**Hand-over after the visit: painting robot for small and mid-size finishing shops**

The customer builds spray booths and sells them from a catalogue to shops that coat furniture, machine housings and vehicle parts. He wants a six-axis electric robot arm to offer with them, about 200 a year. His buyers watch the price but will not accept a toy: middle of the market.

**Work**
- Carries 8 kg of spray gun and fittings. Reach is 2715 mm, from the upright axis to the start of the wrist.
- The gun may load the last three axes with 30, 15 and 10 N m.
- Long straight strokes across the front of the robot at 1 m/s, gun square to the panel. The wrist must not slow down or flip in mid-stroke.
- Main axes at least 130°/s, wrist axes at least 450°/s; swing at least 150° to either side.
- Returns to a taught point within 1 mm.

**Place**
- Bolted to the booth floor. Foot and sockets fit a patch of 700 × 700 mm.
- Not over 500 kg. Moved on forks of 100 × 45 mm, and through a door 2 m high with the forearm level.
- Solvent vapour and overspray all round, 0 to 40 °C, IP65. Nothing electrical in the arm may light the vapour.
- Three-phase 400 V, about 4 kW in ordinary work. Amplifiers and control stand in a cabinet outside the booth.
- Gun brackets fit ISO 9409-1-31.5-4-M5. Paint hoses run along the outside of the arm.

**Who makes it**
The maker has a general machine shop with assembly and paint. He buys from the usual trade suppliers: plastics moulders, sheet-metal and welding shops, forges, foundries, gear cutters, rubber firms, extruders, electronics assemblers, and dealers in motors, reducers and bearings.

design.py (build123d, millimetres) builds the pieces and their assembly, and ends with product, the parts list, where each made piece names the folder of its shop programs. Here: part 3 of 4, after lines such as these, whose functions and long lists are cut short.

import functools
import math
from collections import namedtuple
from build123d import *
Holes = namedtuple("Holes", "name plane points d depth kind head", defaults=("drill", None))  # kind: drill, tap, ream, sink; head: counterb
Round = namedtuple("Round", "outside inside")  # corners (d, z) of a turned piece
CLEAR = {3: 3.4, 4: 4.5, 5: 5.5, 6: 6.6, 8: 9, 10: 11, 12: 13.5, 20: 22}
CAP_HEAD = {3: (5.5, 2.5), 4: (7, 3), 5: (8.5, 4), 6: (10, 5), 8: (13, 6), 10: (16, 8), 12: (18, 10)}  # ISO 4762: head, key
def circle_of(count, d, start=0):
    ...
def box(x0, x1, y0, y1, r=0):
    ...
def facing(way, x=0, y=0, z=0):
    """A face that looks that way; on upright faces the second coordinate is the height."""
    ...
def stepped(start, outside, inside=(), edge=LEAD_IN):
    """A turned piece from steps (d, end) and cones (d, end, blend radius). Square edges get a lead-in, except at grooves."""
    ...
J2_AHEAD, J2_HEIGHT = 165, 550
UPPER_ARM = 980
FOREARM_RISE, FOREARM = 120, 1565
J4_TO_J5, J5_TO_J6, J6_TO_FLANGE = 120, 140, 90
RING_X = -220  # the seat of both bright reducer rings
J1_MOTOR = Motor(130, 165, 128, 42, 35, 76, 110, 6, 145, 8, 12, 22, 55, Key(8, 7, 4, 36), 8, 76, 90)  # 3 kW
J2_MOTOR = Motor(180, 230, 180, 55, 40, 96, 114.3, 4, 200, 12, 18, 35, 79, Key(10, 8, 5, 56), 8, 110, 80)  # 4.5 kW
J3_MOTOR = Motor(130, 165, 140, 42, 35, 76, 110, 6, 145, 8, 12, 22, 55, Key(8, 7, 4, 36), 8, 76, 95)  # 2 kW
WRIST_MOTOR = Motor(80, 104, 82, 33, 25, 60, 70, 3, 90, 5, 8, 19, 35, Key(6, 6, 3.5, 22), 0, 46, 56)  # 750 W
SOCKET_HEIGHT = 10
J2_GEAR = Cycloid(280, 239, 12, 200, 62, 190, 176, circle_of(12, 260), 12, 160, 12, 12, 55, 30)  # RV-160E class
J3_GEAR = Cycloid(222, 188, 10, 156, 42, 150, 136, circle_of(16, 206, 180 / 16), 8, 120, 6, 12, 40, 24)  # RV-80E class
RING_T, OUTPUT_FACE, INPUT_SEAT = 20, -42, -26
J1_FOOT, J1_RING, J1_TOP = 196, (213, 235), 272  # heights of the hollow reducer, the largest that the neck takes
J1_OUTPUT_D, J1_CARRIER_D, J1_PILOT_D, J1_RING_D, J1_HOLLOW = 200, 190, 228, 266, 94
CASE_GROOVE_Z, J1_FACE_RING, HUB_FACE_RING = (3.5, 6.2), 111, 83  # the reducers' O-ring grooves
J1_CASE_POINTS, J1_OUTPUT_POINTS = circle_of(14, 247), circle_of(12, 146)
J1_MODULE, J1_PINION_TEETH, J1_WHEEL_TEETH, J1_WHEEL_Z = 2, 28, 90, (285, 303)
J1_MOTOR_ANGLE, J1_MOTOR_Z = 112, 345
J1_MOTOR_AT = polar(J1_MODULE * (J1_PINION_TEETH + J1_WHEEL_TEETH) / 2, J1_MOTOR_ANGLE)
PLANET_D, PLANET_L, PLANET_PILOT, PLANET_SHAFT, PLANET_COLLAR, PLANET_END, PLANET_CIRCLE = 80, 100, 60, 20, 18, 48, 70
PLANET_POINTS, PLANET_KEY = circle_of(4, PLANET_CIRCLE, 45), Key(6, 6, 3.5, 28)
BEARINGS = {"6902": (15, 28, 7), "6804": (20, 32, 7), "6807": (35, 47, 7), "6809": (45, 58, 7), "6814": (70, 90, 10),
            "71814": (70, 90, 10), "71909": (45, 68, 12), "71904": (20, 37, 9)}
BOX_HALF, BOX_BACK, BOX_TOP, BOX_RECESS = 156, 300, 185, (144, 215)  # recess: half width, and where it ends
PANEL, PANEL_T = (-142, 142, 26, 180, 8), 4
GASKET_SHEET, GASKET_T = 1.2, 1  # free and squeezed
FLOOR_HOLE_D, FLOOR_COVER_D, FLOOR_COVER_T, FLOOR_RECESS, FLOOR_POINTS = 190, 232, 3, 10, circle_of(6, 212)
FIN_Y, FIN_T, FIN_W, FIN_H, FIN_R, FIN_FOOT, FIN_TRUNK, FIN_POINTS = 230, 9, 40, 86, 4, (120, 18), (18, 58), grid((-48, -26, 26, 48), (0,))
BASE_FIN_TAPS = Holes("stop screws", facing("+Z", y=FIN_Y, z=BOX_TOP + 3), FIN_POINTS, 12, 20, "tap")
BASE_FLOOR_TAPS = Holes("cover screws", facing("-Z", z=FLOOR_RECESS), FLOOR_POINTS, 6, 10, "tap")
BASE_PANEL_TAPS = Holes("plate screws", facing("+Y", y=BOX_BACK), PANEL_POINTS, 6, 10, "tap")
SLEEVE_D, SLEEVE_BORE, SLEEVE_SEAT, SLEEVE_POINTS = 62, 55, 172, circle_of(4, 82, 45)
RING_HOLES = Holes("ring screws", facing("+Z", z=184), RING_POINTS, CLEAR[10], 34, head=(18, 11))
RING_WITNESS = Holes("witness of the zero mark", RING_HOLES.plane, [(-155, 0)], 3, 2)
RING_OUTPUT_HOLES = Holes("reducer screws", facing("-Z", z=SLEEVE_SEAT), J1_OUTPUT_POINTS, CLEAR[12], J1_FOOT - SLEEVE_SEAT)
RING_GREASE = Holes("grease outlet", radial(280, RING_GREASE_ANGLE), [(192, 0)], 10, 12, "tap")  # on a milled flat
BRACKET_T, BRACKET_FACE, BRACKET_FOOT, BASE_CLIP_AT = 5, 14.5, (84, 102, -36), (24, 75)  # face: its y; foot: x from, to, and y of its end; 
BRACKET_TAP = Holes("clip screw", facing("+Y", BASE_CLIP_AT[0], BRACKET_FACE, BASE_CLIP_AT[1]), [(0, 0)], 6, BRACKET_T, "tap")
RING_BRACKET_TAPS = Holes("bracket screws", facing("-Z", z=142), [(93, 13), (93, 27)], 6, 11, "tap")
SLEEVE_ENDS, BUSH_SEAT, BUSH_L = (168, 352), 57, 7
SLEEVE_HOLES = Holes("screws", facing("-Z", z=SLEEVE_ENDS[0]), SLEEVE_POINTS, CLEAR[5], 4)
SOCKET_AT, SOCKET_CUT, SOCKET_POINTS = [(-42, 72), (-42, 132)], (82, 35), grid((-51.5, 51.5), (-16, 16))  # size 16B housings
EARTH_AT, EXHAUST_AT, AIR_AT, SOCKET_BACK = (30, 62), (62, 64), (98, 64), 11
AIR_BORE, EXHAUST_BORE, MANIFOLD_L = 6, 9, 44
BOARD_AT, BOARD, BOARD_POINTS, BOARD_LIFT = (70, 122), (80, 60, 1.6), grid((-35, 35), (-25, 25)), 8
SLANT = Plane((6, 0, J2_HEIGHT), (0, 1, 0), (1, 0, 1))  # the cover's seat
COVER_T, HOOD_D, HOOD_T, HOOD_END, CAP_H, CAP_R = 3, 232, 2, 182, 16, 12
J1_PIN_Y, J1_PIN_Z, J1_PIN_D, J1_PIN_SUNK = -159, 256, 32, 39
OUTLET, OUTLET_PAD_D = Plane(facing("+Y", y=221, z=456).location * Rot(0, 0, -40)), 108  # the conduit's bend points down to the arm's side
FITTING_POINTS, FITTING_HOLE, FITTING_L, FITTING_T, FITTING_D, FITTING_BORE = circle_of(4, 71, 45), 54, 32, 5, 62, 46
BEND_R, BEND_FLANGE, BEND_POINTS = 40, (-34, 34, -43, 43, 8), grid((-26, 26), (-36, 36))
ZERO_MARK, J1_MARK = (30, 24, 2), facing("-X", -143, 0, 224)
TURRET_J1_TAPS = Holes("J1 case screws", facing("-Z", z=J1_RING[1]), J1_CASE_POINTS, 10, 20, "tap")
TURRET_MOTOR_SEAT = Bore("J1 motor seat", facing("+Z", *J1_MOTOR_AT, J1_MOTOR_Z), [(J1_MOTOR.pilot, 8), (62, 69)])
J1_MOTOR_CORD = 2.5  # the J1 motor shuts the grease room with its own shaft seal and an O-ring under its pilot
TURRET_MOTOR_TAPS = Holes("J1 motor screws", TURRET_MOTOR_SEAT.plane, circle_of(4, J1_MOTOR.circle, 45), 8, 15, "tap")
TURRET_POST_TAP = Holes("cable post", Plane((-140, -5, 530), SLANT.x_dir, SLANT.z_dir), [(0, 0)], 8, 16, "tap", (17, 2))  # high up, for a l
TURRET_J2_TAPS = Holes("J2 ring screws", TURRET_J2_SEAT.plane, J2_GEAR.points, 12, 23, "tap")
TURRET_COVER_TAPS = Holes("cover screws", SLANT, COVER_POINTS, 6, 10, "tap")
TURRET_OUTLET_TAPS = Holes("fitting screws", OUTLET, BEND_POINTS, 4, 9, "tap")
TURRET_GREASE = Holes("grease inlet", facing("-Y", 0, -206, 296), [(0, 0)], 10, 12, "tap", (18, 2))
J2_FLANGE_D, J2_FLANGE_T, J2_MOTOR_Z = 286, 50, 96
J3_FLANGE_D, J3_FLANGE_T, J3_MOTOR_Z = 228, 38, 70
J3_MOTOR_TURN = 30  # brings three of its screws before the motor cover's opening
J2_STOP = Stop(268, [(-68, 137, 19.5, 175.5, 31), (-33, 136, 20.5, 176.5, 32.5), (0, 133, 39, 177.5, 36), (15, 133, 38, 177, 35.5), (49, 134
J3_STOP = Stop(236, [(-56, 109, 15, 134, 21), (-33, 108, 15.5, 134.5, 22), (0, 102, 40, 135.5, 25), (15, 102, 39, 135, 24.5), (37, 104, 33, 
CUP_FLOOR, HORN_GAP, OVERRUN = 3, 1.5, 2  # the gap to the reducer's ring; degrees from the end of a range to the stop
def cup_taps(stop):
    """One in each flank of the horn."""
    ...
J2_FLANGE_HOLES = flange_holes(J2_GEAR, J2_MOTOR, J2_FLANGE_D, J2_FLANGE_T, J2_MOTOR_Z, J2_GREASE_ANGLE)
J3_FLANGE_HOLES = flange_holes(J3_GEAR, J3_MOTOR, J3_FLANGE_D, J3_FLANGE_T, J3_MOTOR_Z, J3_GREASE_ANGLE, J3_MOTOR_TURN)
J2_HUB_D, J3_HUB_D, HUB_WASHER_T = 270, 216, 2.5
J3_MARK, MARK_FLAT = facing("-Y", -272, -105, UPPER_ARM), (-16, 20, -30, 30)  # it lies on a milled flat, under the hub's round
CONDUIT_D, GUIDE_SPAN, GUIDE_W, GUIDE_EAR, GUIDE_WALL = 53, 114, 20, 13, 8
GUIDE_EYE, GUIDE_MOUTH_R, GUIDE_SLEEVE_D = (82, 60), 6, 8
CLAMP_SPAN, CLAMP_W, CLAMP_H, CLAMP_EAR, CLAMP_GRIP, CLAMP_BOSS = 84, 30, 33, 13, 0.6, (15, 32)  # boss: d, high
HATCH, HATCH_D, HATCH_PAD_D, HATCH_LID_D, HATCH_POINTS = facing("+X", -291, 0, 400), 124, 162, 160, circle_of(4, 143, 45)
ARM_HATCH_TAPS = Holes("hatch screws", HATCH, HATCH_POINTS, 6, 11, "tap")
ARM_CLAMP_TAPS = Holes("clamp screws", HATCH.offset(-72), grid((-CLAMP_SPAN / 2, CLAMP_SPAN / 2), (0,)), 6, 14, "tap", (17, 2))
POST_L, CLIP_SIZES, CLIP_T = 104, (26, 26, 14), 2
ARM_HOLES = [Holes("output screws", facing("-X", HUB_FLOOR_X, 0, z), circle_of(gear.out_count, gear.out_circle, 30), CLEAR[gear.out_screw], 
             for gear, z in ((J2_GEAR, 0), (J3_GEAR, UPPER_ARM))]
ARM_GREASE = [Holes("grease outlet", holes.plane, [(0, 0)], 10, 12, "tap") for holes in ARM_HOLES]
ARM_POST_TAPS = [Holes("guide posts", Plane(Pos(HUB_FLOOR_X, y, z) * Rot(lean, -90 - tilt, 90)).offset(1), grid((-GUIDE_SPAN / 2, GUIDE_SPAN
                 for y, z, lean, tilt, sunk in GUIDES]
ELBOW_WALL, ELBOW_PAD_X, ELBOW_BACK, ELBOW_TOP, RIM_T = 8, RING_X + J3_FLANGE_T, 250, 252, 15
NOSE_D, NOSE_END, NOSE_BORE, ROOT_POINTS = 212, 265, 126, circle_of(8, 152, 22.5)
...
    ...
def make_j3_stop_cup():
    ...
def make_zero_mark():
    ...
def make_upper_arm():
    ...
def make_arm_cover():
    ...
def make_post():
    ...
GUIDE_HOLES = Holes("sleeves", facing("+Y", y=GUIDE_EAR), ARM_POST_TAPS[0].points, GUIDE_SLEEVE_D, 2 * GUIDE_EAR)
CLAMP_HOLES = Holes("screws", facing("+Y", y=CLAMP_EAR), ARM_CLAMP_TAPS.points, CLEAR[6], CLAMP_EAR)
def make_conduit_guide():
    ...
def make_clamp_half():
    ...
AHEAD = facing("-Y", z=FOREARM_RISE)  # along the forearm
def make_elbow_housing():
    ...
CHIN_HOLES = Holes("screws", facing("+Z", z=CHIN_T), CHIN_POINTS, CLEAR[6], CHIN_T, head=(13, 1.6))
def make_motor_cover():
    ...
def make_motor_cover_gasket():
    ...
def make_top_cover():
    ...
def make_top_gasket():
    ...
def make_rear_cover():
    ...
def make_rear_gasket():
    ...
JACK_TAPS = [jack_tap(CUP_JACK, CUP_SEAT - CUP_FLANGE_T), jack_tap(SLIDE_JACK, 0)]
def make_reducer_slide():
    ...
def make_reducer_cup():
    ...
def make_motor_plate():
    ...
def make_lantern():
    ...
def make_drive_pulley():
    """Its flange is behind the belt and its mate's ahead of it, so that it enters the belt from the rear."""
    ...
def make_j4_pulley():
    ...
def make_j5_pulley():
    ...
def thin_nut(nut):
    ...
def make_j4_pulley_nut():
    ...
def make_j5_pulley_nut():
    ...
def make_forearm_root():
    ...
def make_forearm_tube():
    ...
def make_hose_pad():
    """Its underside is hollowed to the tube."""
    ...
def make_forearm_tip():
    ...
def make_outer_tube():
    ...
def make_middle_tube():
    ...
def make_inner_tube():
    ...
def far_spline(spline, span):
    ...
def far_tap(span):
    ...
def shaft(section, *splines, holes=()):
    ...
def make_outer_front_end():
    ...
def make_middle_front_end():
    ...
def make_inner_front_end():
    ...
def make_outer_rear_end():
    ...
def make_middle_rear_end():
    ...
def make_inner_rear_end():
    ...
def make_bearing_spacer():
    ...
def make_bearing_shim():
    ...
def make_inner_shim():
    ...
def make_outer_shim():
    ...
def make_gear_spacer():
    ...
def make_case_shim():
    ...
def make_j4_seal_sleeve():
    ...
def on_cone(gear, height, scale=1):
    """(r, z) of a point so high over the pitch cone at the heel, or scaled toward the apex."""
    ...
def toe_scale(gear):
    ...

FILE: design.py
def mitre_blank(gear, spline=None, hub=()):
    (toe_r, toe_z), (tip_r, tip_z), (root_r, root_z) = on_cone(gear, MITRE_MODULE, toe_scale(gear)), on_cone(gear, MITRE_MODULE), on_cone(gear, -1.25 * MITRE_MODULE)
    end = hub[-1][1] if hub else gear.back
    dish = 2 * toe_r - 4
    seat = stepped(gear.web, (), hub_bore(spline, end) if spline else [(gear.bore, end)], 0.3).inside
    return Round([(2 * toe_r, toe_z), (2 * tip_r, tip_z), (2 * tip_r, tip_z + 2), (2 * root_r + 4, root_z), (gear.back_d, gear.back), *hub],
                 [(dish + 2, toe_z), (dish, toe_z + 1), (dish, gear.web), *seat])


def mitre_gap(gear, scale=1):
    """Seven points round the gap at +x, on the back cone: down one flank, through the root and up the other."""
    teeth = gear.teeth * math.sqrt(2)
    r = MITRE_MODULE * teeth / 2
    flank = [(t, radial - r) for t, radial in gap_flank(MITRE_MODULE, teeth, [1.25 * MITRE_MODULE, 0.2 * MITRE_MODULE, -min(0.85 * MITRE_MODULE, 0.06 * r)], MITRE_BACKLASH)]
    profile = [*flank, (0, -1.3 * MITRE_MODULE), *((-t, h) for t, h in flank[::-1])]
    return [Vector(on_cone(gear, h)[0], t, on_cone(gear, h)[1]) * scale for t, h in profile]


def mitre_teeth(gear):
    ends = [mitre_gap(gear, scale) for scale in (toe_scale(gear) - 0.1, 1.12)]
    gap = Solid.make_loft([Wire([*(Edge.make_three_point_arc(*p[k:k + 3]) for k in (0, 2, 4)), Edge.make_line(p[6], p[0])]) for p in ends], ruled=True)
    add([gap.rotate(Axis.Z, (k + 0.5) * 360 / gear.teeth) for k in range(gear.teeth)], mode=Mode.SUBTRACT)


def make_inner_mitre_gear():
    with BuildPart() as part:
        turned(mitre_blank(INNER_GEAR, INNER_SPLINE, INNER_HUB))
        mitre_teeth(INNER_GEAR)
        broach(INNER_SPLINE)
    return part.part


def make_middle_mitre_gear():
    with BuildPart() as part:
        turned(mitre_blank(MIDDLE_GEAR, MIDDLE_SPLINE))
        mitre_teeth(MIDDLE_GEAR)
        broach(MIDDLE_SPLINE)
    return part.part


def make_outer_mitre_gear():
    with BuildPart() as part:
        turned(mitre_blank(OUTER_GEAR))
        mitre_teeth(OUTER_GEAR)
        drill(*OUTER_GEAR_HOLES)
    return part.part


def mitred(d, leg_in, leg_out, lift=0):
    """Two round legs, along y and along x, with the outer corner cut off at 45 degrees."""
    middle = Plane((0, 0, 0), z_dir=(-1, 1, 0))
    with BuildPart() as first:
        turned(drum(d, -d, leg_in), Plane((0, 0, 0), (1, 0, 0), (0, 1, 0)))
        split(bisect_by=middle)
    with BuildPart() as part:
        turned(drum(d, -d, leg_out), facing("+X"))
        split(bisect_by=middle, keep=Keep.BOTTOM)
        add(first.part)
        split(bisect_by=MITRE_FACE.offset(lift), keep=Keep.BOTTOM)
    return part.part


def make_wrist_case():
    with BuildPart() as part:
        add(mitred(CASE_D, CASE_FACE, CASE_OUT))
        turned(drum(CASE_FLANGE_D, CASE_FACE - CASE_FLANGE_T, CASE_FACE), facing("+Y"))
        bore(*CASE_BORES)
        turned(drum(*CASE_GROOVE), facing("+X"), Mode.SUBTRACT)
        drill(CASE_HOLES, CASE_DOWEL, oval_taps(CASE_D), WRIST_PORTS[CASE_D], CASE_GAUGE)
    return part.part


def make_first_knuckle():
    with BuildPart() as part:
        add(mitred(KNUCKLE_1_D, KNUCKLE_1_IN, KNUCKLE_1_OUT))
        turned(JOURNAL, facing("+Y"))
        bore(*KNUCKLE_1_BORES)
        turned(drum(*KNUCKLE_1_GROOVE), facing("+X"), Mode.SUBTRACT)
        drill(*KNUCKLE_1_HOLES, oval_taps(KNUCKLE_1_D), WRIST_PORTS[KNUCKLE_1_D], *KNUCKLE_1_GAUGES)
    return part.part


def make_second_knuckle():
    with BuildPart() as part:
        add(mitred(KNUCKLE_2_D, KNUCKLE_2_LEG, KNUCKLE_2_LEG))
        bore(*KNUCKLE_2_BORES)
        drill(*KNUCKLE_2_HOLES, oval_taps(KNUCKLE_2_D), WRIST_PORTS[KNUCKLE_2_D])
    return part.part


def ring_nut(section):
    rim, end = section.outside[-2][0], section.outside[-1][1]
    with BuildPart() as part:
        turned(section)
        spanner_slots(rim, *NUT_SLOT, end - 3, end)
    return part.part


def make_j4_ring_nut():
    return ring_nut(J4_NUT)


def make_j5_ring_nut():
    return ring_nut(J5_NUT)


def make_j5_locknut():
    return thin_nut(GEAR_NUT)


def oval_taps(d):
    return Holes("lid screws", MITRE_FACE, OVAL_POINTS[d], 3, 6, "tap")


def oval_sinks(d):
    return Holes("screws", facing("+Z", z=OVAL_T), OVAL_POINTS[d], CLEAR[3], OVAL_T, "sink")


def oval(d, inset=0):
    return Face(Wire([Edge.make_ellipse(d / math.sqrt(2) - 4.5 - 0.6 * inset, d / 2 - 0.6 - inset)]))


def oval_lid(d):
    with BuildPart() as part:
        extrude(oval(d), OVAL_T, dir=(0, 0, 1))
        drill(oval_sinks(d))
    return part.part


def oval_gasket(d):
    return plate(oval(d), GASKET_SHEET, OVAL_POINTS[d], CLEAR[3], [oval(d, 12 if d == CASE_D else 10.5)])


def make_case_lid():
    return oval_lid(CASE_D)


def make_first_lid():
    return oval_lid(KNUCKLE_1_D)


def make_second_lid():
    return oval_lid(KNUCKLE_2_D)


def make_case_gasket():
    return oval_gasket(CASE_D)


def make_first_gasket():
    return oval_gasket(KNUCKLE_1_D)


def make_second_gasket():
    return oval_gasket(KNUCKLE_2_D)


def make_middle_cross_shaft():
    return shaft(MIDDLE_CROSS, MIDDLE_SPLINE, far_spline(MIDDLE_SPLINE, J4_TO_J5))


def make_inner_cross_shaft():
    return shaft(inner_cross(J4_TO_J5), INNER_SPLINE, far_spline(INNER_SPLINE, J4_TO_J5), holes=[INNER_TAP, far_tap(J4_TO_J5)])


def make_drop_shaft():
    return shaft(inner_cross(J5_TO_J6), INNER_SPLINE, far_spline(INNER_SPLINE, J5_TO_J6), holes=[INNER_TAP, far_tap(J5_TO_J6)])


def make_j5_spindle():
    return shaft(SPINDLE, MIDDLE_SPLINE, holes=[*SPINDLE_HOLES, SPINDLE_GAUGE])


def make_j6_housing():
    return round_piece(NOSE, NOSE_HOLES, NOSE_GAUGE)


def make_tool_flange():
    with BuildPart() as part:
        turned(TOOL_FLANGE)
        serrate(INNER_SPLINE)
        bore(TOOL_RECESS)
        drill(*TOOL_HOLES, INNER_TAP, TOOL_GAUGE)
    return part.part


# ---------------------------------------------------------------- bought parts, to their catalogue sizes


def polygon_bar(across, sides, z0, z1, mode=Mode.ADD):
    extrude(outline(circle_of(sides, across / math.cos(math.pi / sides), 180 / sides), Plane.XY.offset(z0)), z1 - z0, dir=(0, 0, 1), mode=mode)


def plain_holes(points, d, z0, z1):
    extrude([disc(d, Plane.XY.offset(z0), p) for p in points], z1 - z0, mode=Mode.SUBTRACT)


def ring(inside, outside, thick, edge=0):
    return round_piece(stepped(0, [(outside, thick)], [(inside, thick)] if inside else (), edge))


@functools.cache
def screw(standard, d, length):
    head, key = CAP_HEAD[d]
    top, key = {"ISO4762": ([(d, 0), (head, 0), (head, 0.9 * d), (head - 0.2 * d, d)], key),
                "ISO7380": ([(d, 0), (1.75 * d, 0), (1.75 * d, 0.1 * d), (1.4 * d, 0.4 * d), (0.85 * d, 0.55 * d)], 2 * d / 3),
                "ISO10642": ([(d, -0.62 * d), (2.24 * d, 0)], 2 * d / 3)}[standard]
    high = top[-1][1]
    with BuildPart() as part:
        turned([(0, -length), (0.8 * d, -length), (d, 0.1 * d - length), *top, (0, high)])
        polygon_bar(key, 6, high - 0.4 * d, high, Mode.SUBTRACT)
    return part.part


def nut(d, across, thick):
    with BuildPart() as part:
        polygon_bar(across, 6, 0, thick)
        plain_holes([(0, 0)], d, 0, thick)
    return part.part

def spanner_slots(d, wide, deep, z0, z1):
    slot = outline(box(d / 2 - deep, d / 2 + 8, -wide / 2, wide / 2, wide / 2 - 0.3), Plane.XY.offset(z0))
    extrude([slot.rotate(Axis.Z, 45 + 90 * k) for k in range(4)], z1 - z0, dir=(0, 0, 1), mode=Mode.SUBTRACT)


def locknut(d, outside, face, thick):
    with BuildPart() as part:
        turned([(d, -thick), (outside, -thick), (outside, -1), (face, 0), (d, 0)])
        spanner_slots(outside, 4, 2, -thick, 0)
    return part.part


def inner_ring(size):
    d, outside, wide = BEARINGS[size]
    return ring(d, d + 0.325 * (outside - d), wide, 0.3)


def outer_ring(size):
    d, outside, wide = BEARINGS[size]
    return ring(d + 0.325 * (outside - d) + 0.5, outside, wide, 0.3)


def lip_seal(d, outside, wide):
    middle = (d + outside) / 2
    return round_piece([(middle - 2, 0), (outside - 1, 0), (outside, 0.5), (outside, wide), (outside - 3, wide), (outside - 3, 1.5), (middle, 1.5),
                        (d + 3, wide - 0.5), (d, wide - 0.5), (d, wide - 1.5)])


def o_ring(groove, seat, wide):
    """At its free cord, which the bore squeezes by a fifth."""
    cord = (seat - groove) / 2 / 0.8
    with BuildPart() as part:
        revolve(disc(cord, Plane.XZ, ((groove + cord) / 2, wide / 2)), Axis.Z)
    return part.part


def face_o_ring(d):
    """A 3 mm cord on the floor of its groove."""
    with BuildPart() as part:
        revolve(disc(3, Plane.XZ, (d / 2, 0.9)), Axis.Z)
    return part.part


def motor_o_ring():
    """In the corner of the J1 motor's seat, at its free cord, which the pilot's end squeezes by a fifth."""
    d, depth = TURRET_MOTOR_SEAT.steps[0]
    with BuildPart() as part:
        revolve(disc(J1_MOTOR_CORD, Plane.XZ, ((d - J1_MOTOR_CORD) / 2, J1_MOTOR_CORD / 2 - depth)), Axis.Z)
    return part.part


def face_groove(d, z):
    turned([(d - 4, z), (d + 4, z), (d + 4, z + 2.4), (d - 4, z + 2.4)], mode=Mode.SUBTRACT)


def grooved_pilot(d, start, end):
    return [(d - 0.02, start + CASE_GROOVE_Z[0]), (d - 3.2, start + CASE_GROOVE_Z[1]), (d - 0.02, end)]


def pilot_o_ring(d):
    return o_ring(d - 3.2, d, CASE_GROOVE_Z[1] - CASE_GROOVE_Z[0])


def shaft_key(d, key, z0, mode=Mode.ADD):
    extrude(wrapped([(0, z0 + key.w / 2, key.w / 2), (0, z0 + key.length - key.w / 2, key.w / 2)], facing("+X", d / 2 - key.depth)), key.h, dir=(1, 0, 0), mode=mode)


def motor_points(m):
    return circle_of(4, m.circle, 45)


def motor_sockets(m):
    """The mouths of the power and the encoder socket."""
    return facing("+X", m.frame / 2 + SOCKET_HEIGHT, 0, m.socket), facing("+X", m.cap_d / 2 + SOCKET_HEIGHT, 0, m.stack + m.brake + m.cap / 2)


def round_socket(mouth, d):
    turned([(0, -SOCKET_HEIGHT - 2), (d + 4, -SOCKET_HEIGHT - 2), (d + 4, -SOCKET_HEIGHT + 2), (d, -SOCKET_HEIGHT + 2), (d, 0), (d - 3, 0), (d - 3, -7), (d - 6, -7), (d - 6, -1), (0, -1)], mouth)


def motor_stator(m):
    with BuildPart() as part:
        extrude(outline(box(-m.frame / 2, m.frame / 2, -m.frame / 2, m.frame / 2)), m.flange)
        turned(drum(m.corners, 0, m.flange), mode=Mode.INTERSECT)
        polygon_bar(m.frame, 8, m.flange, m.stack)
        turned(stepped(-m.pilot_h, [(m.pilot - 0.02, 1)]))
        round_socket(motor_sockets(m)[0], 23 if m.frame > 100 else 17)
        turned(stepped(-m.pilot_h, [(m.shaft + 6.05, 18), (m.rotor + 1.5, m.stack - 8), (m.shaft + 0.05, m.stack)], edge=0), mode=Mode.SUBTRACT)
        plain_holes(motor_points(m), CLEAR[m.screw], 0, m.flange)
    return part.part


def motor_brake(m):
    with BuildPart() as part:
        polygon_bar(m.frame - 2, 8, m.stack, m.stack + m.brake)
        turned(stepped(m.stack, [(m.rotor + 4, m.stack + 12), (m.shaft + 1, m.stack + m.brake)], edge=0), mode=Mode.SUBTRACT)
    return part.part


def motor_encoder(m):
    back = m.stack + m.brake
    with BuildPart() as part:
        turned([(0, back + 12), (m.cap_d - 20, back + 12), (m.cap_d - 20, back), (m.cap_d, back), (m.cap_d, back + m.cap, 4), (0, back + m.cap)])
        round_socket(motor_sockets(m)[1], 12)
    return part.part


def motor_rotor(m):
    """Shaft, magnet stack, brake disc and code disc."""
    back = m.stack + m.brake
    with BuildPart() as part:
        turned(stepped(-m.shaft_l, [(m.shaft - 0.01, -8), (m.shaft + 6, 18.2), (m.rotor, m.stack - 8.2), (m.shaft, m.stack + 4), (m.rotor, m.stack + 10),
                                    (m.shaft, back + 6), (m.cap_d - 26, back + 9)]))
        shaft_key(m.shaft, m.key, 3 - m.shaft_l)
        if m.end_screw:
            plain_holes([(0, 0)], m.end_screw, -m.shaft_l, 20 - m.shaft_l)
    return part.part


def cycloid_case(g):
    with BuildPart() as part:
        turned(stepped(-RING_T, [(g.ring, 0), *grooved_pilot(g.pilot, 0, g.pilot_l), (g.core, g.depth)], [(g.carrier + 0.1, g.depth - 6), (g.carrier + 9, g.depth)], 1))
        plain_holes(g.points, CLEAR[g.screw], -RING_T, 0)
    return part.part


def output_points(g):
    return circle_of(g.out_count, g.out_circle, 30)


def cycloid_output(g):
    with BuildPart() as part:
        turned(stepped(OUTPUT_FACE, [(g.output - 0.02, -RING_T - 0.1), (g.carrier, g.depth - 5.9), (g.carrier + 8, g.depth)], [(g.pinion + 2, 0), (g.hub + 2, g.depth)], 1))
        face_groove(HUB_FACE_RING, OUTPUT_FACE)
        plain_holes(output_points(g), g.out_screw, OUTPUT_FACE, OUTPUT_FACE + 21)
    return part.part


def cycloid_input(g, m, motor_z):
    end = motor_z - m.shaft_l - 1
    with BuildPart() as part:
        turned(stepped(INPUT_SEAT - 10, [(g.pinion, end - 11), (g.hub, motor_z - 8)], [(14, INPUT_SEAT), (9, end), (m.shaft, motor_z - 8)]))
        keyway(m.shaft, m.key, end, motor_z)
        spur_teeth(1.5, round(g.pinion / 1.5) - 2, INPUT_SEAT - 10, INPUT_SEAT + 4)
    return part.part


def j1_case():
    with BuildPart() as part:
        turned(stepped(208, [(J1_PILOT_D, J1_RING[0]), (J1_RING_D, J1_RING[1]), *grooved_pilot(J1_PILOT_D, J1_RING[1], J1_TOP)], [(J1_CARRIER_D + 0.1, J1_TOP - 6), (J1_OUTPUT_D + 1, J1_TOP)], 1))
        plain_holes(J1_CASE_POINTS, CLEAR[10], *J1_RING)
    return part.part


def j1_output():
    with BuildPart() as part:
        turned(stepped(J1_FOOT, [(J1_OUTPUT_D - 0.02, 207.9), (J1_CARRIER_D, J1_TOP - 5.9), (J1_OUTPUT_D, J1_TOP)], [(J1_HOLLOW, J1_TOP)], 1))
        face_groove(J1_FACE_RING, J1_FOOT)
        plain_holes(J1_OUTPUT_POINTS, 12, J1_FOOT, J1_FOOT + 25)
    return part.part


def j1_centre_gear():
    with BuildPart() as part:
        turned(stepped(236, [(J1_HOLLOW - 0.1, J1_TOP + 0.2), (104, J1_WHEEL_Z[0]), (J1_MODULE * (J1_WHEEL_TEETH + 2), J1_WHEEL_Z[1]), (75, 308), (70, 319)], [(SLEEVE_D + 1, 319)]))
        spur_teeth(J1_MODULE, J1_WHEEL_TEETH, *J1_WHEEL_Z)
    return part.part


def planet_case():
    with BuildPart() as part:
        turned(stepped(-PLANET_L, [(PLANET_D - 0.5, 0), (PLANET_PILOT - 0.02, 3)]))
        extrude(outline(box(-PLANET_D / 2, PLANET_D / 2, -PLANET_D / 2, PLANET_D / 2, 6), Plane.XY.offset(-PLANET_L)), 28)
        turned(stepped(-PLANET_L, [(WRIST_MOTOR.pilot, 4 - PLANET_L), (54, -20), (25.05, 3)], edge=0), mode=Mode.SUBTRACT)
        plain_holes(PLANET_POINTS, 6, -12, 0)
        plain_holes(motor_points(WRIST_MOTOR), 5, -PLANET_L, 12 - PLANET_L)
    return part.part


def planet_output():
    with BuildPart() as part:
        turned(stepped(-54, [(52, -20.1), (25, 3.1), (28, PLANET_COLLAR), (PLANET_SHAFT - 0.01, PLANET_END)]))
        shaft_key(PLANET_SHAFT, PLANET_KEY, PLANET_COLLAR + 1)
        plain_holes([(0, 0)], 6, PLANET_END - 16, PLANET_END)
        plain_holes([(0, 0)], 12.4, -54, -30)
    return part.part


def planet_input():
    with BuildPart() as part:
        turned(stepped(8 - PLANET_L, [(36, -54.1), (12, -31)]))
        plain_holes([(0, 0)], WRIST_MOTOR.shaft, -PLANET_L, -64)
        keyway(WRIST_MOTOR.shaft, WRIST_MOTOR.key, -PLANET_L, -64)
    return part.part


def coupling():
    """Each hub is slit, and parted from its jaws on that side, so that its screw draws it shut."""
    rear, front = COUPLING
    jaws, slit = (rear + COUPLING_HUB, front - COUPLING_HUB), COUPLING_HUB - 4
    with BuildPart() as part:
        turned(stepped(rear, [(COUPLING_D, jaws[0]), (COUPLING_D - 2, jaws[1]), (COUPLING_D, front)], [(PLANET_SHAFT, jaws[0]), (27, jaws[1]), (COUPLING_BORE, front)]))
        for seat, end, turn, inward, d, key in zip(COUPLING_CLAMPS, COUPLING, COUPLING_TURNS, (1, -1), (PLANET_SHAFT, COUPLING_BORE), (PLANET_KEY, COUPLING_KEY)):
            hub = Plane(up(end, turn))
            extrude(outline(box(0, keyway_top(d, key), -key.w / 2, key.w / 2), hub), COUPLING_HUB * inward, mode=Mode.SUBTRACT)
            extrude(outline(box(-COUPLING_D, 0, -0.75, 0.75), hub), slit * inward, mode=Mode.SUBTRACT)
            extrude(outline(box(-COUPLING_D, 0, -0.75, COUPLING_D), hub.offset(slit * inward)), inward, mode=Mode.SUBTRACT)
            turned([(0, 20), (11, 20), (11, 0), (CLEAR[6], 0), (CLEAR[6], -8), (6, -8), (6, -30), (0, -30)], seat, Mode.SUBTRACT)
    return part.part


def coupling_key():
    with BuildPart() as part:
        shaft_key(COUPLING_BORE, COUPLING_KEY, COUPLING_KEY_AT)
    return part.part


def snap_ring(r):
    return Pos(0, 0, r.z) * plate(disc(r.groove), r.thick, windows=[disc(r.groove - 2 * r.wall), outline(box(0, r.groove, -SNAP_GAP / 2, SNAP_GAP / 2))])


def toothed_belt(centres):
    wheels = [(0, 0, LARGE_D / 2 + 0.02), (centres, 0, SMALL_D / 2 + 0.02)]
    return plate(wrapped(wheels, inset=-BELT_T), BELT_W, windows=[wrapped(wheels)])


def conduit_fitting():
    with BuildPart() as part:
        turned(stepped(-4, [(FITTING_HOLE - 0.2, 0), (80, FITTING_T), (FITTING_D, FITTING_L)], [(FITTING_BORE, 8), (CONDUIT_D, FITTING_L)], 1))
        plain_holes(FITTING_POINTS, CLEAR[4], 0, FITTING_T)
    return part.part


BEND_MOUTH = facing("+X", BEND_R, 0, FITTING_T + BEND_R)


def conduit_bend():
    with BuildPart() as part:
        add(plate(outline(box(*BEND_FLANGE)), FITTING_T, BEND_POINTS, CLEAR[4], [disc(FITTING_BORE)]))
        turned(stepped(-4, [(FITTING_HOLE - 0.2, 0)], [(FITTING_BORE, 0)], 0))
        with BuildSketch(Plane.XY.offset(FITTING_T)):
            Circle(FITTING_HOLE / 2)
            Circle(FITTING_BORE / 2, mode=Mode.SUBTRACT)
        revolve(axis=Axis((BEND_R, 0, FITTING_T), (0, 1, 0)), revolution_arc=90)
        turned(stepped(0, [(FITTING_D, FITTING_L)], [(FITTING_BORE, 8), (CONDUIT_D, FITTING_L)], 0), BEND_MOUTH)
    return part.part


def clip_eye(d):
    return facing("+Y", d / 2 + 11, 0, -d / 2 - 0.5)


def cable_clip(d):
    with BuildPart() as part:
        extrude(outline(box(-7, d / 2 + 11, -7, 7)), CLIP_T)
        turned(stepped(-9, [(d + 6, 9)], [(d, 9)]), clip_eye(d))
        plain_holes([(0, 0)], CLEAR[6], 0, CLIP_T)
    return part.part


def purge_nozzle():
    with BuildPart() as part:
        turned(stepped(-8, [(6, 0), (11, 18)]))
        polygon_bar(12, 6, 0, 10)
        turned(stepped(-8, [(2, 15), (6, 18)], edge=0), mode=Mode.SUBTRACT)
    return part.part


def panel_socket():
    w, h = SOCKET_CUT
    with BuildPart() as part:
        extrude(outline(box(-57, 57, -21.5, 21.5, 4)), 4)
        extrude(outline(box(-46.5, 46.5, -21.5, 21.5, 5)), 29)
        extrude(outline(box(-w / 2 + 1, w / 2 - 1, -h / 2 + 0.5, h / 2 - 0.5, 2)), -SOCKET_BACK)
        extrude(outline(box(-w / 2, w / 2, -h / 2, h / 2, 3), Plane.XY.offset(16)), 13, mode=Mode.SUBTRACT)
        plain_holes(SOCKET_POINTS, CLEAR[4], 0, 4)
    return part.part


def purge_block(passage):
    with BuildPart() as part:
        extrude(outline(box(-16, 16, -13, 13, 3)), -MANIFOLD_L)
        turned(stepped(0, [(14, 12), (12, 26)]))
        plain_holes([(0, 0)], passage, -MANIFOLD_L, 26)
    return part.part


def purge_valve():
    with BuildPart() as part:
        turned(stepped(-9, [(6, 0), (10, 20), (15, 32)]))
        polygon_bar(13, 6, 0, 7)
        turned(drum(9, 0, 15), facing("+X", z=20))
        plain_holes([(0, 0)], 3, -9, 18)
    return part.part


def grease_plug():
    with BuildPart() as part:
        turned(stepped(-8, [(10, 0), (15, 3)]))
        polygon_bar(5, 6, -2, 3, Mode.SUBTRACT)
    return part.part


def board_spacer():
    with BuildPart() as part:
        polygon_bar(5.5, 6, 0, BOARD_LIFT)
        turned(drum(3, -PANEL_T, 0))
        plain_holes([(0, 0)], 3, 2, BOARD_LIFT)
    return part.part


# ---------------------------------------------------------------- where things sit


def up(z, turn=0):
    return Pos(0, 0, z) * Rot(0, 0, turn)


def back(z):
    """End for end at that height, the key side kept."""
    return Pos(0, 0, z) * Rot(180, 0, 0)


def on(frame, places):
    return [frame * place for place in places]


FLOOR = Location()
SHOULDER = Pos(0, -J2_AHEAD, J2_HEIGHT)
ELBOW = SHOULDER * up(UPPER_ARM)
J2, J3 = (frame * facing("+X", RING_X).location for frame in (SHOULDER, ELBOW))
J1_DRIVE, J2_DRIVE, J3_DRIVE = Pos(*J1_MOTOR_AT, J1_MOTOR_Z), J2 * up(J2_MOTOR_Z), J3 * up(J3_MOTOR_Z)
J1_SHAFT, J1_ENCODER = J1_DRIVE * up(0, J1_MOTOR_ANGLE + 180 / J1_PINION_TEETH), J1_DRIVE * up(0, 180)
J3_STATOR = J3_DRIVE * up(0, J3_MOTOR_TURN)
CONNECTORS = facing("+Y", y=BOX_BACK + GASKET_T).location
BOARD_SEAT = CONNECTORS * Pos(*BOARD_AT) * back(0)
STOP_CUPS = [frame * tap.plane.location for frame, stop in ((J2, J2_STOP), (J3, J3_STOP)) for tap in cup_taps(stop)]
GUIDE_SEATS = [SHOULDER * taps.plane.location * up(POST_L + GUIDE_EAR - taps.head[1]) * Rot(90, 0, 0) for taps in ARM_POST_TAPS]
GUIDE_WASHERS = [place for guide in GUIDE_SEATS for place in on(guide, seats(GUIDE_HOLES))]
CLAMP_SEAT = SHOULDER * ARM_CLAMP_TAPS.plane.location * up(CLAMP_EAR - ARM_CLAMP_TAPS.head[1]) * Rot(90, 0, 0)
HUB_WASHERS = on(SHOULDER, seats(ARM_HOLES[0]) + seats(ARM_HOLES[1]))
PLUGS = [frame * seats(holes)[0] for frame, holes in ((FLOOR, TURRET_GREASE), (FLOOR, RING_GREASE), (J2, J2_FLANGE_HOLES[2]), (SHOULDER, ARM_GREASE[0]),
                                                      (J3, J3_FLANGE_HOLES[2]), (SHOULDER, ARM_GREASE[1]), (ELBOW, ELBOW_DRAIN))]
BEND, FITTING = OUTLET.location, ELBOW * INLET.location
FORE = ELBOW * AHEAD.location
PLATE = FORE * up(PLATE_FACE - PLATE_T)
FRONT_HUB = FORE * up(0, COUPLING_TURNS[1])
FOREARM_PADS = [FORE * up(z) for z in FOREARM_PADS_AT]
CUP = PLATE * Pos(*CUP_AT, -CUP_SEAT)
PLANETS = [CUP * up(0, CUP_TURN), PLATE * Pos(*SLIDE_AT, -SLIDE_T), PLATE * up(-LANTERN_L)]
DRIVE_PULLEYS = [FORE * Pos(*CUP_AT) * up(J4_BELT, CUP_TURN), FORE * Pos(*SLIDE_AT, J5_BELT)]
PULLEY_WASHERS = [pulley * up(SMALL_PULLEY.inside[-1][1]) for pulley in DRIVE_PULLEYS]
CUP_WASHERS = [CUP * Pos(*p) * back(CUP_SEAT - CUP_FLANGE_T) for p in CUP_POINTS]
CLIP_POSTS = [seats(TURRET_POST_TAP)[0], PLATE * Pos(*PLATE_HOLES[3].points[0]) * back(0) * up(0, 180)]
CLIPS = [BRACKET_TAP.plane.location, *(post * up(POST_L) for post in CLIP_POSTS)]
NOZZLE = PLATE * Pos(*PLATE_HOLES[4].points[0]) * back(0)
WRIST_ROTORS = [planet * back(-PLANET_L) for planet in PLANETS]
WRIST_DRIVES = [rotor * up(0, turn) for rotor, turn in zip(WRIST_ROTORS, (90, 180, 180))]
CASE = ELBOW * Pos(0, -FOREARM, FOREARM_RISE)
KNUCKLE_1 = CASE * Plane((J4_TO_J5, 0, 0), (0, 0, -1), (0, 1, 0)).location
KNUCKLE_2 = CASE * Plane((J4_TO_J5, 0, -J5_TO_J6), (0, -1, 0), (-1, 0, 0)).location
CORNERS = {CASE_D: CASE, KNUCKLE_1_D: KNUCKLE_1, KNUCKLE_2_D: KNUCKLE_2}
A_IN, B_IN, C_IN = (corner * Plane((0, 0, 0), (1, 0, 0), (0, 1, 0)).location for corner in CORNERS.values())
A_OUT, B_OUT, C_OUT = (corner * facing("+X").location * up(0, turn) for corner, turn in zip(CORNERS.values(), (90, -90, 0)))
OUTER_SHAFT, INNER_SHAFT = A_IN * up(0, 180 / OUTER_GEAR.teeth), A_IN * up(0, 180 / INNER_GEAR.teeth)
CROSS_SHAFT, DROP_SHAFT = B_IN * up(0, 180 / MIDDLE_GEAR.teeth), C_IN * up(0, 180 / INNER_GEAR.teeth)
OUTER_GEARS = [OUTER_SHAFT, A_OUT]
MIDDLE_GEARS = [A_IN, CROSS_SHAFT * back(J4_TO_J5), CROSS_SHAFT, B_OUT]
INNER_GEARS = [INNER_SHAFT, B_IN * back(J4_TO_J5), B_IN, DROP_SHAFT * back(J5_TO_J6), DROP_SHAFT, C_OUT]
OVALS = [corner * MITRE_FACE.location for corner in CORNERS.values()]
PLUGS += [corner * seat for d, corner in CORNERS.items() for seat in seats(WRIST_PORTS[d])] + on(ELBOW, seats(ELBOW_KEY_HOLE))

BEARING_SEATS = {  # place, body of the inner ring, body of the outer ring; without balls, cages and seals
    "6902": [(A_IN * up(27), "inner shaft", "middle shaft"), (A_OUT * up(27), "inner cross shaft", "middle cross shaft"), (B_IN * up(27), "inner cross shaft", "middle cross shaft"),
             (B_OUT * up(27), "drop shaft", "second knuckle"), (C_IN * up(27), "drop shaft", "second knuckle")],
    "6804": [(FORE * up(REAR_BEARINGS["inner"]), "inner shaft", "middle shaft")],
    "6807": [(A_IN * up(40), "middle shaft", "outer shaft"), (A_OUT * up(40), "middle cross shaft", "first knuckle"), (B_IN * up(40), "middle cross shaft", "first knuckle")],
    "6809": [(FORE * up(REAR_BEARINGS["middle"]), "middle shaft", "outer shaft")],
    "6814": [(A_IN * up(50), "outer shaft", "forearm"), (up(308), "J1 centre gear", "turret"), (FORE * up(REAR_BEARINGS["outer"]), "outer shaft", "forearm")],
    "71814": [(A_OUT * up(z), "first knuckle", "forearm") for z in (44, 54)],
    "71909": [(B_OUT * up(z), "second knuckle", "first knuckle") for z in (37, 49)],
    "71904": [(C_OUT * up(z), "tool flange", "second knuckle") for z in (37, 57)]}

CAP, BUTTON, SUNK = "ISO4762", "ISO7380", "ISO10642"
SCREWS = {  # standard, thread, length, places
    "Ring screw": (CAP, 10, 40, seats(RING_HOLES)),
    "Sleeve screw": (CAP, 5, 12, seats(SLEEVE_HOLES)),
    "Bracket screw": (CAP, 6, 14, seats(RING_BRACKET_TAPS, BRACKET_T)),
    "J1 output screw": (CAP, 12, 45, seats(RING_OUTPUT_HOLES)),
    "J1 stop screw": (CAP, 12, 35, seats(BASE_FIN_TAPS, FIN_FOOT[1])),
    "Floor screw": (BUTTON, 6, 12, seats(BASE_FLOOR_TAPS, GASKET_T + FLOOR_COVER_T)),
    "Connector plate screw": (CAP, 6, 12, seats(BASE_PANEL_TAPS, GASKET_T + PANEL_T)),
    "Socket screw": (CAP, 4, 8, on(CONNECTORS, seats(PANEL_SOCKET_TAPS, 4))),
    "Earth screw": (CAP, 6, 20, [CONNECTORS * Pos(*EARTH_AT) * back(0)]),
    "Board screw": (CAP, 3, 6, [BOARD_SEAT * Pos(x, y, BOARD_LIFT + BOARD[2]) for x, y in BOARD_POINTS]),
    "J1 case screw": (CAP, 10, 40, seats(TURRET_J1_TAPS, J1_RING[1] - J1_RING[0])),
    "J1 motor screw": (CAP, 8, 25, seats(TURRET_MOTOR_TAPS, J1_MOTOR.flange)),
    "J1 pinion screw": (CAP, 8, 20, [J1_SHAFT * back(-59)]),
    "J2 ring screw": (CAP, 12, 90, seats(TURRET_J2_TAPS, J2_FLANGE_T + RING_T)),
    "J2 motor screw": (CAP, 12, 35, on(J2, seats(J2_FLANGE_HOLES[1], J2_MOTOR.flange))),
    "Input gear screw": (CAP, 8, 55, [J2 * back(INPUT_SEAT), J3 * back(INPUT_SEAT)]),
    "Stop screw": (BUTTON, 6, 12, [cup * up(CUP_FLOOR) for cup in STOP_CUPS]),
    "Shoulder cover screw": (BUTTON, 6, 12, seats(TURRET_COVER_TAPS, GASKET_T + COVER_T)),
    "Fitting screw": (CAP, 4, 12, seats(TURRET_OUTLET_TAPS, FITTING_T) + on(ELBOW, seats(ELBOW_INLET_TAPS, FITTING_T))),
    "J2 output screw": (CAP, 12, 40, on(SHOULDER, seats(ARM_HOLES[0], HUB_WASHER_T))),
    "J3 output screw": (CAP, 12, 40, on(SHOULDER, seats(ARM_HOLES[1], HUB_WASHER_T))),
    "Guide screw": (CAP, 6, 35, [washer * up(1.6) for washer in GUIDE_WASHERS]),
    "Clamp screw": (CAP, 6, 35, on(CLAMP_SEAT, seats(CLAMP_HOLES))),
    "Arm cover screw": (BUTTON, 6, 12, on(SHOULDER, seats(ARM_HATCH_TAPS, LID_T))),
    "Clip screw": (CAP, 6, 12, [clip * up(CLIP_T) for clip in CLIPS]),
    "J3 ring screw": (CAP, 8, 75, on(ELBOW, seats(ELBOW_J3_TAPS, J3_FLANGE_T + RING_T))),
    "J3 motor screw": (CAP, 8, 25, on(J3, seats(J3_FLANGE_HOLES[1], J3_MOTOR.flange))),

    "Motor plate screw": (CAP, 8, 25, on(ELBOW, seats(ELBOW_PLATE_TAPS, PLATE_T))),
    "Slide screw": (BUTTON, 6, 16, [planet * Pos(x, y, SLIDE_T) for planet in PLANETS[:2] for x, y in PLANET_POINTS]),
    "Tension screw": (CAP, 8, 16, [PLATE * Pos(*p) * back(-SLIDE_T) for p in PLATE_HOLES[5].points[:len(SLIDE_POINTS)]]),
    "Cup screw": (CAP, 8, 20, [washer * up(1.6) for washer in CUP_WASHERS]),
    "Jack screw": (BUTTON, *JACK_SCREW, [frame * seats(tap, jack.tip + JACK_SCREW[1] - jack.lug[1])[0] for frame, tap, jack in zip((CUP, PLANETS[1]), JACK_TAPS, (CUP_JACK, SLIDE_JACK))]),
    "Pulley screw": (CAP, 6, 16, [washer * up(2) for washer in PULLEY_WASHERS]),
    "Coupling screw": (CAP, 6, 20, [FORE * seat.location for seat in COUPLING_CLAMPS]),
    "Lantern screw": (CAP, 6, 90, on(PLATE, seats(PLATE_HOLES[2]))),
    "Wrist motor screw": (CAP, 5, 16, [drive * Pos(x, y, WRIST_MOTOR.flange) for drive in WRIST_DRIVES for x, y in motor_points(WRIST_MOTOR)]),
    "Top cover screw": (CAP, 6, 12, on(ELBOW, seats(ELBOW_TOP_TAPS, GASKET_T + LID_T))),
    "Rear cover screw": (CAP, 6, 12, on(ELBOW, seats(ELBOW_REAR_TAPS, GASKET_T + LID_T))),
    "Motor cover screw": (BUTTON, 6, 14, on(ELBOW, seats(ELBOW_CHIN_TAPS, GASKET_T + CHIN_T - CHIN_HOLES.head[1]))),
    "Forearm screw": (CAP, 10, 40, on(FORE, seats(ROOT_HOLES))),
    "Wrist screw": (CAP, 6, 20, on(A_IN, seats(TIP_TAPS, CASE_FLANGE_T))),
    "Gear screw": (CAP, 3, 10, [place for gear in OUTER_GEARS for place in on(gear, seats(OUTER_GEAR_HOLES[0]))]),
    "End screw": (CAP, 6, 16, [gear * back(INNER_GEAR.web - END_WASHER[2]) for gear in INNER_GEARS]),
    "Spindle screw": (CAP, 4, 25, on(B_OUT, seats(SPINDLE_HOLES[0]))),
    "J6 housing screw": (CAP, 3, 12, on(KNUCKLE_2, seats(KNUCKLE_2_HOLES[2], 5))),
    "Lid screw": (SUNK, 3, 10, [place for d, corner in CORNERS.items() for place in on(corner, seats(oval_taps(d), GASKET_T + OVAL_T))])}


def screws(name):
    *size, places = SCREWS[name]
    return at(places, screw(*size))


def at(places, piece):
    return [place * piece for place in places]


def rings(size, which):
    return at([place for place, *_ in BEARING_SEATS[size]], which(size))


if __name__ == "__main__":
    assembly = Compound(children=[
        FLOOR * make_base(),  # Base-1
        FLOOR * make_base_ring(),  # Base ring-1
        FLOOR * make_cable_bracket(),  # Cable bracket-1
        FLOOR * make_cable_sleeve(),  # Cable sleeve-1
        *at([back(SLEEVE_ENDS[0]), up(SLEEVE_ENDS[1])], make_sleeve_bush()),  # Sleeve bush
        up(181) * o_ring(62.8, 66, 2.7),  # Sleeve O-ring-1
        back(FLOOR_RECESS) * make_floor_gasket(),  # Floor gasket-1
        back(FLOOR_RECESS - GASKET_T) * make_floor_cover(),  # Floor cover-1
        CONNECTORS * up(-GASKET_T) * make_connector_gasket(),  # Connector gasket-1
        CONNECTORS * make_connector_plate(),  # Connector plate-1
        CONNECTORS * Pos(*SOCKET_AT[0], PANEL_T) * panel_socket(),  # Power socket-1
        CONNECTORS * Pos(*SOCKET_AT[1], PANEL_T) * panel_socket(),  # Signal socket-1
        CONNECTORS * Pos(*AIR_AT) * purge_block(AIR_BORE),  # Purge manifold-1
        CONNECTORS * Pos(*EXHAUST_AT) * purge_block(EXHAUST_BORE),  # Purge outlet-1
        *at([CONNECTORS * Pos(*p, PANEL_T) for p in (AIR_AT, EXHAUST_AT)], nut(14, 19, 5)),  # Manifold nut
        CONNECTORS * Pos(*EARTH_AT, PANEL_T) * nut(6, 10, 5.2),  # Earth nut-1
        *at([BOARD_SEAT * Pos(*p) for p in BOARD_POINTS], board_spacer()),  # Board spacer
        BOARD_SEAT * up(BOARD_LIFT) * make_battery_board(),  # Battery board-1
        BASE_FIN_TAPS.plane.location * make_j1_stop(),  # J1 stop-1
        FLOOR * j1_output(),  # J1 reducer output-1
        FLOOR * j1_case(),  # J1 reducer case-1
        up(J1_RING[1] + CASE_GROOVE_Z[0]) * pilot_o_ring(J1_PILOT_D),  # J1 case O-ring-1
        up(J1_FOOT) * face_o_ring(J1_FACE_RING),  # J1 face O-ring-1
        up(0, J1_MOTOR_ANGLE) * j1_centre_gear(),  # J1 centre gear-1
        FLOOR * make_turret(),  # Turret-1
        back(J1_MOTOR_Z - 1) * lip_seal(SLEEVE_D, 80, 8),  # Sleeve seal-1
        J1_DRIVE * motor_o_ring(),  # J1 pilot O-ring-1
        J1_DRIVE * motor_stator(J1_MOTOR),  # J1 motor stator-1
        J1_DRIVE * motor_brake(J1_MOTOR),  # J1 brake-1
        J1_ENCODER * motor_encoder(J1_MOTOR),  # J1 encoder-1
        J1_SHAFT * motor_rotor(J1_MOTOR),  # J1 motor rotor-1
        J1_SHAFT * back(0) * make_j1_pinion(),  # J1 pinion-1
        J1_SHAFT * back(-56) * ring(9, 28, 3),  # Pinion washer-1
        facing("-Y", 0, J1_PIN_Y, J1_PIN_Z).location * make_stop_pin(),  # Stop pin-1
        *at([J1_MARK.location * up(0, 90), SHOULDER * J3_MARK.location * up(0, 180), seats(RING_WITNESS)[0] * up(0, 180) * Pos(4, 0)], make_zero_mark()),  # Zero mark
        SLANT.location * make_shoulder_gasket(),  # Shoulder gasket-1
        SLANT.location * up(GASKET_T) * make_shoulder_plate(),  # Shoulder cover plate-1
        SHOULDER * make_shoulder_hood(),  # Shoulder hood-1
        SHOULDER * facing("-X", HOOD_END - HOOD_T).location * make_hood_cap(),  # Hood cap-1
        SHOULDER * HOOD_VALVE.plane.location * up(-0.2) * ring(6, 13, 1.5),  # Valve washer-1
        SHOULDER * HOOD_VALVE.plane.location * up(1.1) * purge_valve(),  # Purge valve-1
        SHOULDER * HOOD_VALVE.plane.location * back(-HOOD_T - 0.1) * nut(6, 10, 5.2),  # Valve nut-1
        J2 * make_j2_flange(),  # J2 motor flange-1
        J2 * up(58) * o_ring(231.2, 236, 4),  # J2 O-ring-1
        J2 * back(87) * lip_seal(J2_GEAR.hub, 72, 10),  # J2 input seal-1
        J2 * cycloid_case(J2_GEAR),  # J2 reducer case-1
        J2 * up(CASE_GROOVE_Z[0]) * pilot_o_ring(J2_GEAR.pilot),  # J2 case O-ring-1
        J2 * cycloid_output(J2_GEAR),  # J2 reducer output-1
        J2 * cycloid_input(J2_GEAR, J2_MOTOR, J2_MOTOR_Z),  # J2 input gear-1
        J2_DRIVE * motor_stator(J2_MOTOR),  # J2 motor stator-1
        J2_DRIVE * motor_brake(J2_MOTOR),  # J2 brake-1
        J2_DRIVE * motor_encoder(J2_MOTOR),  # J2 encoder-1
        J2_DRIVE * motor_rotor(J2_MOTOR),  # J2 motor rotor-1
        *at(STOP_CUPS[:2], make_j2_stop_cup()),  # J2 stop cup
        *at(STOP_CUPS[2:], make_j3_stop_cup()),  # J3 stop cup
        *at(PLUGS, grease_plug()),  # Grease plug
        BEND * conduit_bend(),  # Conduit bend-1
        FITTING * conduit_fitting(),  # Conduit fitting-1
        SHOULDER * make_upper_arm(),  # Upper arm-1
        *at(on(SHOULDER, seats(ARM_POST_TAPS[0]) + seats(ARM_POST_TAPS[1])) + CLIP_POSTS, make_post()),  # Post
        *at(CLIPS[:2], cable_clip(CLIP_SIZES[0])),  # Cable clip
        CLIPS[2] * cable_clip(CLIP_SIZES[2]),  # Small cable clip-1
        NOZZLE * purge_nozzle(),  # Purge nozzle-1
        *at(GUIDE_SEATS, make_conduit_guide()),  # Conduit guide
        *at([washer * up(-GUIDE_HOLES.depth) for washer in GUIDE_WASHERS], ring(6.3, GUIDE_SLEEVE_D + 0.12, GUIDE_HOLES.depth)),  # Guide sleeve
        *at(GUIDE_WASHERS, ring(6.4, 12, 1.6)),  # Guide washer
        *at([CLAMP_SEAT * up(0, turn) for turn in (180, 0)], make_clamp_half()),  # Conduit clamp
        SHOULDER * HATCH.location * make_arm_cover(),  # Arm cover-1
        J3 * cycloid_output(J3_GEAR),  # J3 reducer output-1
        J3 * cycloid_case(J3_GEAR),  # J3 reducer case-1
        J3 * up(CASE_GROOVE_Z[0]) * pilot_o_ring(J3_GEAR.pilot),  # J3 case O-ring-1
        *at([J2 * up(OUTPUT_FACE), J3 * up(OUTPUT_FACE)], face_o_ring(HUB_FACE_RING)),  # Hub O-ring
        *at(HUB_WASHERS, ring(13, 24, HUB_WASHER_T)),  # Hub washer
        J3 * cycloid_input(J3_GEAR, J3_MOTOR, J3_MOTOR_Z),  # J3 input gear-1
        J3 * make_j3_flange(),  # J3 motor flange-1
        J3 * up(46) * o_ring(179.2, 184, 4),  # J3 O-ring-1
        J3 * back(59) * lip_seal(J3_GEAR.hub, 62, 8),  # J3 input seal-1
        J3_STATOR * motor_stator(J3_MOTOR),  # J3 motor stator-1
        J3_STATOR * motor_brake(J3_MOTOR),  # J3 brake-1
        J3_DRIVE * motor_encoder(J3_MOTOR),  # J3 encoder-1
        J3_DRIVE * motor_rotor(J3_MOTOR),  # J3 motor rotor-1
        ELBOW * make_elbow_housing(),  # Elbow housing-1
        ELBOW * CHIN.location * make_motor_cover_gasket(),  # Motor cover gasket-1
        ELBOW * CHIN.location * up(GASKET_T) * make_motor_cover(),  # Motor cover-1
        ELBOW * up(ELBOW_TOP) * make_top_gasket(),  # Top gasket-1
        ELBOW * up(ELBOW_TOP + GASKET_T) * make_top_cover(),  # Top cover-1
        ELBOW * ELBOW_REAR_TAPS.plane.location * make_rear_gasket(),  # Rear gasket-1
        ELBOW * ELBOW_REAR_TAPS.plane.location * up(GASKET_T) * make_rear_cover(),  # Rear cover-1
        PLATE * make_motor_plate(),  # Motor plate-1
        *at([PLATE * Pos(x, y, 1) for x, y in PLATE_DOWELS], ring(0, 6, 20, 0.5)),  # Plate dowel
        *at([PLATE * Pos(x, y, PLATE_T - JACK_PIN[1]) for x, y in JACK_PINS], ring(0, *JACK_PIN, 0.5)),  # Jack pin
        PLANETS[2] * make_lantern(),  # Lantern-1
        CUP * make_reducer_cup(),  # Reducer cup-1
        *at(CUP_WASHERS, ring(8.4, 16, 1.6)),  # Cup washer
        PLANETS[1] * make_reducer_slide(),  # Reducer slide-1
        *at(PLANETS, planet_case()),  # Wrist reducer case
        *at(PLANETS, planet_output()),  # Wrist reducer output
        *at(PLANETS, planet_input()),  # Wrist reducer input
        *at(WRIST_DRIVES, motor_stator(WRIST_MOTOR)),  # Wrist motor stator
        *at(WRIST_DRIVES, motor_brake(WRIST_MOTOR)),  # Wrist brake
        *at(WRIST_DRIVES, motor_encoder(WRIST_MOTOR)),  # Wrist encoder
        *at(WRIST_ROTORS, motor_rotor(WRIST_MOTOR)),  # Wrist motor rotor
        *at(DRIVE_PULLEYS, make_drive_pulley()),  # Drive pulley
        *at(PULLEY_WASHERS, ring(6.6, 28, 2)),  # Pulley washer
        FORE * up(J4_BELT + 1, BELT_ANGLES[0]) * toothed_belt(BELT_CENTRES[0]),  # Long toothed belt-1
        FORE * up(J5_BELT + 1, BELT_ANGLES[1]) * toothed_belt(BELT_CENTRES[1]),  # Toothed belt-1
        FORE * make_j4_pulley(),  # J4 pulley-1
        FORE * up(J4_BELT) * make_j4_pulley_nut(),  # J4 pulley nut-1
        FORE * make_j5_pulley(),  # J5 pulley-1
        FORE * up(J5_BELT) * make_j5_pulley_nut(),  # J5 pulley nut-1
        FORE * coupling(),  # J6 coupling-1
        FRONT_HUB * coupling_key(),  # Coupling key-1
        FORE * make_forearm_root(),  # Forearm root-1
        FORE * up(ROOT_GROOVE[1]) * o_ring(ROOT_GROOVE[0], NOSE_BORE, 2.7),  # Root O-ring-1
        FORE * make_forearm_tube(),  # Forearm tube-1
        *at(FOREARM_PADS, make_hose_pad()),  # Hose pad
        A_IN * make_forearm_tip(),  # Forearm tip-1
        A_IN * up(TIP_GROOVE[1]) * o_ring(TIP_GROOVE[0], TIP_SPIGOT, 2.7),  # Tip O-ring-1
        *at([frame * seats(hole, -hole.depth)[0] for frame, hole in ((FORE, ROOT_DOWEL), (A_IN, TIP_DOWEL))], ring(0, 6, 16, 0.5)),  # Forearm dowel
        FORE * make_outer_rear_end(),  # Outer shaft rear end-1
        FORE * make_outer_tube(),  # Outer shaft tube-1
        OUTER_SHAFT * make_outer_front_end(),  # Outer shaft front end-1
        FORE * make_middle_rear_end(),  # Middle shaft rear end-1
        FORE * make_middle_tube(),  # Middle shaft tube-1
        A_IN * make_middle_front_end(),  # Middle shaft front end-1
        FRONT_HUB * make_inner_rear_end(),  # Inner shaft rear end-1
        FORE * make_inner_tube(),  # Inner shaft tube-1
        INNER_SHAFT * make_inner_front_end(),  # Inner shaft front end-1
        *at(OUTER_GEARS, make_outer_mitre_gear()),  # Outer mitre gear
        *at(MIDDLE_GEARS, make_middle_mitre_gear()),  # Middle mitre gear
        *at(INNER_GEARS, make_inner_mitre_gear()),  # Inner mitre gear
        *at([gear * Pos(*GEAR_DOWEL[0], 39.5) for gear in OUTER_GEARS] + [B_OUT * Pos(*SPINDLE_DOWEL[0], SPINDLE_FACE - 4.5)], ring(0, 4, 10, 0.4)),  # Wrist dowel
        A_IN * make_bearing_spacer(),  # Bearing spacer-1
        A_IN * snap_ring(OUTER_SNAP),  # Snap ring-1
        A_IN * snap_ring(MIDDLE_SNAP),  # Small snap ring-1
        A_IN * up(MIDDLE_SNAP.z + MIDDLE_SNAP.thick) * make_bearing_shim(),  # Bearing shim-1
        *at([gear * up(OUTER_GEAR.back) for gear in OUTER_GEARS], make_outer_shim()),  # Outer shim
        *at([gear * up(MIDDLE_GEAR.back) for gear in MIDDLE_GEARS[:3]] + [CROSS_SHAFT * up(MIDDLE_END[-1][1])], make_gear_spacer()),  # Gear spacer
        *at([gear * up(MIDDLE_GEAR.web) for gear in MIDDLE_GEARS], make_j5_locknut()),  # J5 locknut
        *at([gear * up(INNER_HUB[-1][1]) for gear in INNER_GEARS] + [end * up(INNER_END[0][1]) for end in (B_IN, DROP_SHAFT)], make_inner_shim()),  # Inner shim
        *at([gear * back(INNER_GEAR.web) for gear in INNER_GEARS], ring(*END_WASHER)),  # End washer
        CASE * make_wrist_case(),  # Wrist case-1
        A_IN * up(CASE_SHOULDER) * make_case_shim(),  # Case shim-1
        KNUCKLE_1 * make_first_knuckle(),  # First knuckle-1
        A_OUT * make_j4_seal_sleeve(),  # J4 seal sleeve-1
        KNUCKLE_2 * make_second_knuckle(),  # Second knuckle-1
        OVALS[0] * make_case_gasket(),  # Case gasket-1
        OVALS[1] * make_first_gasket(),  # First knuckle gasket-1
        OVALS[2] * make_second_gasket(),  # Second knuckle gasket-1
        OVALS[0] * up(GASKET_T) * make_case_lid(),  # Case lid-1
        OVALS[1] * up(GASKET_T) * make_first_lid(),  # First knuckle lid-1
        OVALS[2] * up(GASKET_T) * make_second_lid(),  # Second knuckle lid-1
        A_OUT * make_j4_ring_nut(),  # J4 ring nut-1
        B_OUT * make_j5_ring_nut(),  # J5 ring nut-1
        A_OUT * back(73) * lip_seal(TRACK_D, 85, 5),  # J4 seal-1
        B_OUT * back(70) * lip_seal(52, 62, 5),  # J5 seal-1
        C_OUT * back(72.5) * lip_seal(25, 37, 5),  # J6 seal-1
        CROSS_SHAFT * make_middle_cross_shaft(),  # Middle cross shaft-1
        B_IN * make_inner_cross_shaft(),  # Inner cross shaft-1
        DROP_SHAFT * make_drop_shaft(),  # Drop shaft-1
        B_OUT * make_j5_spindle(),  # J5 spindle-1
        C_OUT * make_j6_housing(),  # J6 housing-1
        C_OUT * make_tool_flange(),  # Tool flange-1
        C_OUT * up(37) * locknut(20, 32, 25, 6),  # J6 locknut-1
        *rings("6902", inner_ring),  # Bearing 6902 inner ring
        *rings("6902", outer_ring),  # Bearing 6902 outer ring
        *rings("6804", inner_ring),  # Bearing 6804 inner ring
        *rings("6804", outer_ring),  # Bearing 6804 outer ring
        *rings("6807", inner_ring),  # Bearing 6807 inner ring
        *rings("6807", outer_ring),  # Bearing 6807 outer ring
        *rings("6809", inner_ring),  # Bearing 6809 inner ring
        *rings("6809", outer_ring),  # Bearing 6809 outer ring
        *rings("6814", inner_ring),  # Bearing 6814 inner ring
        *rings("6814", outer_ring),  # Bearing 6814 outer ring
